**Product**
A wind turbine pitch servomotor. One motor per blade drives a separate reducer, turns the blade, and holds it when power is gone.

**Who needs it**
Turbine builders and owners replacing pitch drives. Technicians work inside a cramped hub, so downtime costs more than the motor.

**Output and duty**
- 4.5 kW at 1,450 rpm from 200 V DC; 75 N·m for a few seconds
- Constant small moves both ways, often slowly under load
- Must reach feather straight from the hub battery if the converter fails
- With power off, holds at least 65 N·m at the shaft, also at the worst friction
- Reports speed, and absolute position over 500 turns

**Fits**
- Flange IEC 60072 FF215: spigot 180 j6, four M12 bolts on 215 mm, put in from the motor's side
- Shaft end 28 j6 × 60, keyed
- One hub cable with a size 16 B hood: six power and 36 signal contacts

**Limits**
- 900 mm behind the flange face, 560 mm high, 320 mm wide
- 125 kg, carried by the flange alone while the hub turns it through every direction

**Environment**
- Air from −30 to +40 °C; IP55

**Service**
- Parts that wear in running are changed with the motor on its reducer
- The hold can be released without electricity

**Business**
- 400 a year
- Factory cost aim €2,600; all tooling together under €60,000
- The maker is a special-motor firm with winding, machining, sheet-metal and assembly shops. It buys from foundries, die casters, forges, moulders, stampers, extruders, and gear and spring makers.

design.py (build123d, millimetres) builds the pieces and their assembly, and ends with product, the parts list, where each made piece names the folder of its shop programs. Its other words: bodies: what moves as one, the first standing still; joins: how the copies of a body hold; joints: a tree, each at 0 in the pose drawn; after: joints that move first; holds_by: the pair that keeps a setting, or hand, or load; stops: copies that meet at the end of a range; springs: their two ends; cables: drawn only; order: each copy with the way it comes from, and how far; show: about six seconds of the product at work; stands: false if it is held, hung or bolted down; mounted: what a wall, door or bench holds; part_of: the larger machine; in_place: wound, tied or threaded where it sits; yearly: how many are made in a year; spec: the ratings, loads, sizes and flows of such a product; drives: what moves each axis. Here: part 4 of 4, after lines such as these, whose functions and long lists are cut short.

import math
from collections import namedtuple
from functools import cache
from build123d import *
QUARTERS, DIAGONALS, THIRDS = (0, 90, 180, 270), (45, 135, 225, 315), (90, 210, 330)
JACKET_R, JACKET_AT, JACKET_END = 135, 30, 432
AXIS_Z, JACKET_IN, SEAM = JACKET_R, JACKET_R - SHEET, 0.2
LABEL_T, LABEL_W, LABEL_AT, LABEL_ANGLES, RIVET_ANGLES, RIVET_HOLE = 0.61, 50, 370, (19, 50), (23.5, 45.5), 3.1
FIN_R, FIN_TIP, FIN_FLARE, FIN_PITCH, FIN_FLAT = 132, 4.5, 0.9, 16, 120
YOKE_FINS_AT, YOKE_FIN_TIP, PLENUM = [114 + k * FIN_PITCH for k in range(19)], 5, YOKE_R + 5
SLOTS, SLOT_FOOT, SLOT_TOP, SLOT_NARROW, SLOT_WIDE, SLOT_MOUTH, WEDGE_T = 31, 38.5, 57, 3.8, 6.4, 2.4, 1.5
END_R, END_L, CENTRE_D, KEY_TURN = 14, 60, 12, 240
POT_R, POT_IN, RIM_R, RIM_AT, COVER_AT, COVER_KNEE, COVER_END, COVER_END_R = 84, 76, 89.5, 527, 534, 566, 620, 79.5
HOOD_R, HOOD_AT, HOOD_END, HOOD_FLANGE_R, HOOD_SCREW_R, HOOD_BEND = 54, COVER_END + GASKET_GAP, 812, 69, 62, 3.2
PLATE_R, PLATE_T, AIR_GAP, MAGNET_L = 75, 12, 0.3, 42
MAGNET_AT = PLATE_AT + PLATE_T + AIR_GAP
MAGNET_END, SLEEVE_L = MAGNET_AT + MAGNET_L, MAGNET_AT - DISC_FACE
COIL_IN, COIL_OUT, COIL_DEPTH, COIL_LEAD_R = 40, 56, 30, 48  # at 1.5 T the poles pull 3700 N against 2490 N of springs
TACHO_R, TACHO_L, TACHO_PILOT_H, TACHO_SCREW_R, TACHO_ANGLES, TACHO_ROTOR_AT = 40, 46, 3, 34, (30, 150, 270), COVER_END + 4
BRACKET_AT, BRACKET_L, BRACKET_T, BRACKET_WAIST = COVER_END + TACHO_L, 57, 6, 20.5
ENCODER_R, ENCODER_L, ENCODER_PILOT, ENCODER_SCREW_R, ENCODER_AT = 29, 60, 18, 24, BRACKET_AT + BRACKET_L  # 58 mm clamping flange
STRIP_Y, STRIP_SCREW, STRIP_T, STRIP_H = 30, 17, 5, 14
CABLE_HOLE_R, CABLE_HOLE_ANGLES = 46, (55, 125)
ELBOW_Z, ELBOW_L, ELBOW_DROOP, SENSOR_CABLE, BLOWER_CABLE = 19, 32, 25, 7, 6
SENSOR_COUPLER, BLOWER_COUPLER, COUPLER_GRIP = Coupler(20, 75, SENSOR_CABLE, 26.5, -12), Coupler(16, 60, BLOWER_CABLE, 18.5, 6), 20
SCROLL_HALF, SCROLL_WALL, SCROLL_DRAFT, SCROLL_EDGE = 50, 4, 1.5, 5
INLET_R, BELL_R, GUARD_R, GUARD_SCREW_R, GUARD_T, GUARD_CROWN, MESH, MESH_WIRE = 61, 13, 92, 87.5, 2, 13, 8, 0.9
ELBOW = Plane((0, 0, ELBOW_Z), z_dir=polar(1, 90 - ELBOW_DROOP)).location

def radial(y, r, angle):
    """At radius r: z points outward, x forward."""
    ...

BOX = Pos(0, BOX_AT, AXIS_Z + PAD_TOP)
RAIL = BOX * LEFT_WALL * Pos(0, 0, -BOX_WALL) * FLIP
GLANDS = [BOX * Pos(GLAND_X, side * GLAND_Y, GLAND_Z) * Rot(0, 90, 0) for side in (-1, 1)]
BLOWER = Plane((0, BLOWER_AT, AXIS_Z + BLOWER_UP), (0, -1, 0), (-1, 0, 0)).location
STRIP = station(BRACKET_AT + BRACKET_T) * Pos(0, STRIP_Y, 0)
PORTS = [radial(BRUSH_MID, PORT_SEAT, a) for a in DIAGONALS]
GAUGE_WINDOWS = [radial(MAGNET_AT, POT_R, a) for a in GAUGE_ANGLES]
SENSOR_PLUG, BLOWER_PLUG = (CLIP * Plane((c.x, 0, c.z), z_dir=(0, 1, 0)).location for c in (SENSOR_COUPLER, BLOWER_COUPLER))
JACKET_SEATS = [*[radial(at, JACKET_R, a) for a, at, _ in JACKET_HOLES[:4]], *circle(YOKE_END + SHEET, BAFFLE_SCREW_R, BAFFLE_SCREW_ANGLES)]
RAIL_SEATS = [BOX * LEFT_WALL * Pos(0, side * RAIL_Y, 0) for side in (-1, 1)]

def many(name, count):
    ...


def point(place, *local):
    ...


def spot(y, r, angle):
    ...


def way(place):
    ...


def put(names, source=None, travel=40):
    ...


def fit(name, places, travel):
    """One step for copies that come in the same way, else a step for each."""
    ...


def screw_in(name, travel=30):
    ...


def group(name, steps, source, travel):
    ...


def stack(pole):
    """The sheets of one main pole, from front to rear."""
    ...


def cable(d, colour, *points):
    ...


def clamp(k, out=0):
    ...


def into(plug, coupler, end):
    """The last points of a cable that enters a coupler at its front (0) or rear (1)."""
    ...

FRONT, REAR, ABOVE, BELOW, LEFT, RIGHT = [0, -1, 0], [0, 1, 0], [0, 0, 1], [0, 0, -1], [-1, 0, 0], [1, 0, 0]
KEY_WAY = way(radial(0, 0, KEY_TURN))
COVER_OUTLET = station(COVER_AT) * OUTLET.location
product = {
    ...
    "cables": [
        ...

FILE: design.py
        cable(SENSOR_CABLE, "black", *into(SENSOR_PLUG, SENSOR_COUPLER, 0)[::-1], [89, 184, AXIS_Z + 132], [102, 160, AXIS_Z + 128], point(GLANDS[0] * ELBOW, 0, 0, ELBOW_L + 20),
              point(GLANDS[0] * ELBOW, 0, 0, 18), point(GLANDS[0], 2, 4, ELBOW_Z - 3), point(GLANDS[0], 0, 0, 2), point(GLANDS[0], 0, 0, -18),
              point(BOX, 25, -19, 26), point(BOX, -25, -18, 26), clamp(1)),
        cable(4, "black", spot(MAGNET_AT + COIL_DEPTH, COIL_LEAD_R, 0), spot(MAGNET_END + 8, COIL_LEAD_R, 0), *[spot(MAGNET_END + 22, 52, a) for a in (30, 70, 110, 150)],
              spot(578, 46, 172), spot(596, 46, 140), *[spot(y, CABLE_HOLE_R, CABLE_HOLE_ANGLES[1]) for y in (COVER_END - 10, COVER_END, COVER_END + 20)],
              spot(BRACKET_AT + 6, CABLE_HOLE_R, CABLE_HOLE_ANGLES[1]), point(STRIP, -13, 4, STRIP_H - 2)),
        cable(3, "grey", spot(COVER_END + 26, TACHO_R, 102), spot(COVER_END + 38, CABLE_HOLE_R - 1, 102), spot(BRACKET_AT + 6, CABLE_HOLE_R - 1, 102),
              point(STRIP, -8, 7, STRIP_H - 2)),
        cable(6, "grey", spot(ENCODER_AT + ENCODER_L - 28, CABLE_HOLE_R - 3, 90), spot(ENCODER_AT, CABLE_HOLE_R - 4, 90), point(STRIP, 0, 3, STRIP_H)),
    ],
    "order": [
        put("Yoke-1"),
        *[step for k, a in enumerate(DIAGONALS) for step in group(f"main pole {k + 1}", [
            put(stack(k)[0]), *[put(sheet, REAR, 5) for sheet in stack(k)[1:]], put(f"Pole bar-{k + 1}", REAR, 220),
            put(f"Field coil-{k + 1}", way(radial(0, 0, a)))], FRONT, 280)],
        *[step for k, a in enumerate(QUARTERS, 1)
          for step in group(f"interpole {k}", [put(f"Interpole-{k}"), put(f"Interpole coil-{k}", way(radial(0, 0, a)))], FRONT, 280)],
        *screw_in("Pole screw"), *screw_in("Interpole screw"), put(many("Temperature probe", 2), FRONT), put("Front shield-1", FRONT),
        *group("flange", [put("Flange-1"), put("Wave spring-1", REAR)], FRONT, 50), *screw_in("Flange screw"),
        *group("armature", [
            put("Shaft-1"), put("Core ring-1", REAR, 430), put("Core key-1", KEY_WAY), put("Armature core-1", REAR, 430), put("Core ring-2", REAR, 200),
            put("Commutator key-1", KEY_WAY), put("Commutator-1", REAR, 200), {"put": ["Armature winding-1"], "in_place": "wound"},
            put(many("Slot wedge", SLOTS), FRONT, 420), {"put": many("Glass band", 2), "in_place": "wound"}, put("Sensor shaft-1", REAR),
            put(["Front bearing inner-1", "Front bearing outer-1"], FRONT, 110)], REAR, 500),
        # The rear bearing is capped in its shield on the bench, and pressed on by its inner ring through the cap
        *group("rear shield", [
            put("Rear shield-1"), put(["Rear bearing inner-1", "Rear bearing outer-1"], REAR, 120), put("Bearing cap-1", REAR, 100),
            *screw_in("Bearing cap screw", 100), put("Brush rocker-1", FRONT), put(many("Rocker washer", 2), REAR, 100), *screw_in("Rocker screw", 100),
            put(many("Brush holder", 4), FRONT), *screw_in("Holder screw", 60), put(many("Brush spring", 8), FRONT), put(many("Spring arbor", 4), FRONT, 60)],
            REAR, 340),
        *screw_in("Shield bolt", 110), put("Bearing circlip-1", REAR, 260), put("Lip seal-1", FRONT, 80),
        *[step for k, out in enumerate(map(way, PORTS), 1) for step in (
            put(f"Pigtail tab-{k}", out, 80), put(f"Brush terminal screw-{k}", out, 80), put(many("Brush", 2 * k)[-2:], out, 100), put(f"Port cap-{k}", out))],
        *group("counterplate", [put("Counterplate-1"), put(many("Brake sleeve", 3), REAR)], REAR, 260),
        put("Brake key-1", KEY_WAY, 20), put("Brake hub-1", REAR, 250), put("Hub circlip-1", REAR, 230), put("Friction disc-1", REAR, 250),
        *group("brake magnet", [put("Brake magnet-1"), put("Brake coil-1", FRONT), put(many("Brake spring", 6), FRONT), put(many("Brake buffer", 3), FRONT),
                                put("Pressure plate-1", FRONT), put(many("Plate screw", 3), REAR, 60)], REAR, 240),
        *screw_in("Brake bolt", 50), *fit("Gauge plug", GAUGE_WINDOWS, 20), put("O-ring-1", REAR, 160),
        *group("brake cover", [put("Brake cover-1"), put("Cover grommet-1", way(COVER_OUTLET))], REAR, 170), *screw_in("Brake cover screw"),
        put("Tacho rotor-1", REAR, 80), put("Set screw-1", KEY_WAY), put("Tacho stator-1", REAR, 90), put("Coupling-1", REAR), put("Set screw-2", KEY_WAY),
        *group("encoder", [put("Encoder bracket-1"), put(["Encoder-1", "Encoder shaft-1"], REAR), *screw_in("Encoder screw", 60),
                           put("Sensor terminals-1", ABOVE), *screw_in("Strip screw", 120)], REAR, 60),
        *screw_in("Tacho screw", 120), put("Set screw-3", KEY_WAY, 60),
        put("Cover gasket-1", REAR, 180), put("Encoder cover-1", REAR, 180), *screw_in("Encoder cover screw"),
        put("Membrane vent-1", BELOW, 20),
        *group("jacket", [put("Blower seat-1"), put(many("Seat end", 2), BELOW), put(many("Clinch nut", 4), BELOW), put("Jacket-1", BELOW),
                          put("Jacket baffle-1", REAR),
                          put("Nameplate-1", way(radial(0, 0, sum(LABEL_ANGLES) / 2))), *fit("Rivet", [radial(0, 0, a) for a in RIVET_ANGLES], 20)],
               REAR, 800),
        *fit("Washer M6", JACKET_SEATS, 20), *screw_in("Jacket screw"), put("Inspection plug-1", LEFT),
        # The wheel is pressed on from behind while the rotor's closed end stands on the anvil, so the fan motor's bearings take no force
        *group("blower", [put(["Blower rotor-1", "Blower stator-1"]), put("Blower wheel-1", RIGHT, 90), put("Scroll motor half-1", RIGHT, 70),
                          *screw_in("Blower motor screw"), put("Scroll inlet half-1", LEFT, 70), *screw_in("Scroll screw", 50),
                          put(many("Scroll nut", 3), LEFT, 60)], ABOVE, 40),
        put(many("Tie mount", 2), LEFT), put(["Tie mount-3", "Coupler clip-1"], RIGHT), *screw_in("Foot screw", 240),
        put("Inlet guard-1", LEFT), *screw_in("Guard screw"),
        put("Washer M5-2", ABOVE), put("Earth screw-2", ABOVE), put("Box gasket-1", ABOVE),
        *group("terminal box", [put("Terminal box-1"), put("Box grommet-1", ABOVE, 60), put("Terminal rail-1", way(RAIL), 20),
                                put(many("Bonded washer M5", 2), way(RAIL_SEATS[0])), *screw_in("Rail screw"), put(many("Rail nut", 2), way(RAIL), 20)],
               ABOVE, 40),
        *screw_in("Box screw", 50), put("Terminal board-1", ABOVE), *screw_in("Board screw"),
        put("Capacitor-1", ABOVE, 50), put("Washer M5-1", ABOVE), put("Earth screw-1", ABOVE, 50), put(["Metal gland-1", "Plastic gland-1"], RIGHT),
        put(["Blower coupler-1", "Sensor coupler-1"], REAR, 260), put("Lid gasket-1", ABOVE),
        {"group": "lid", "steps": [
            put("Box lid-1"), put("Heat sink-1", ABOVE), put("Diode bridge-1", BELOW), *screw_in("Bridge screw"), put("Bonded washer M4-1", ABOVE),
            *screw_in("Lid earth screw"), put("Earth nut-1", BELOW), put("Connector gasket-1", ABOVE),
            put(["Connector base-1", "Connector seal-1", *many("Locking lever", 2)], ABOVE), *screw_in("Connector screw", 50),
            put("Connector insert-1", ABOVE, 60), *screw_in("Insert screw")]},
        put(many("Terminal nut", 6), ABOVE), put("@lid", ABOVE),  # the nuts go on with the wired lid standing open
        *screw_in("Lid screw"), put("Drive key-1", KEY_WAY),
    ],
    "show": [{"move": {"blower": 360, "brake": AIR_GAP}, "seconds": 0.6, "steady": True},
             {"move": {"blower": 1260, "shaft": 360}, "seconds": 1.5},
             {"move": {"blower": 1860, "shaft": 180}, "seconds": 1},
             {"move": {"blower": 3360, "shaft": -720}, "seconds": 2.5, "steady": True},
             {"move": {"blower": 3600, "brake": 0}, "seconds": 0.5}],
    "stands": False,
    "mounted": ["Flange-1"],
    "part_of": "wind turbine blade pitch drive",
    "spec": {"size": [2 * JACKET_R + 15, END_L + HOOD_END, 506], "grams": 110000,
             "volts": 200, "watts": 5600, "ip": 55, "mates": [["Flange-1", "PCD 215"]], "loads": [{"joint": "shaft", "newton_metres": 75}],
             # Cooling air: inlet, wheel, scroll, seat, round both sides between the fins, and out along the bottom.
             "flows": [{"of": "air", "in": point(BLOWER, 0, INLET_R - 6, SCROLL_HALF - 2 * BELL_R), "out": spot(YOKE_FINS_AT[-2] - FIN_PITCH / 2, FIN_FLAT + 2, 270), "bore": 8}]},
}
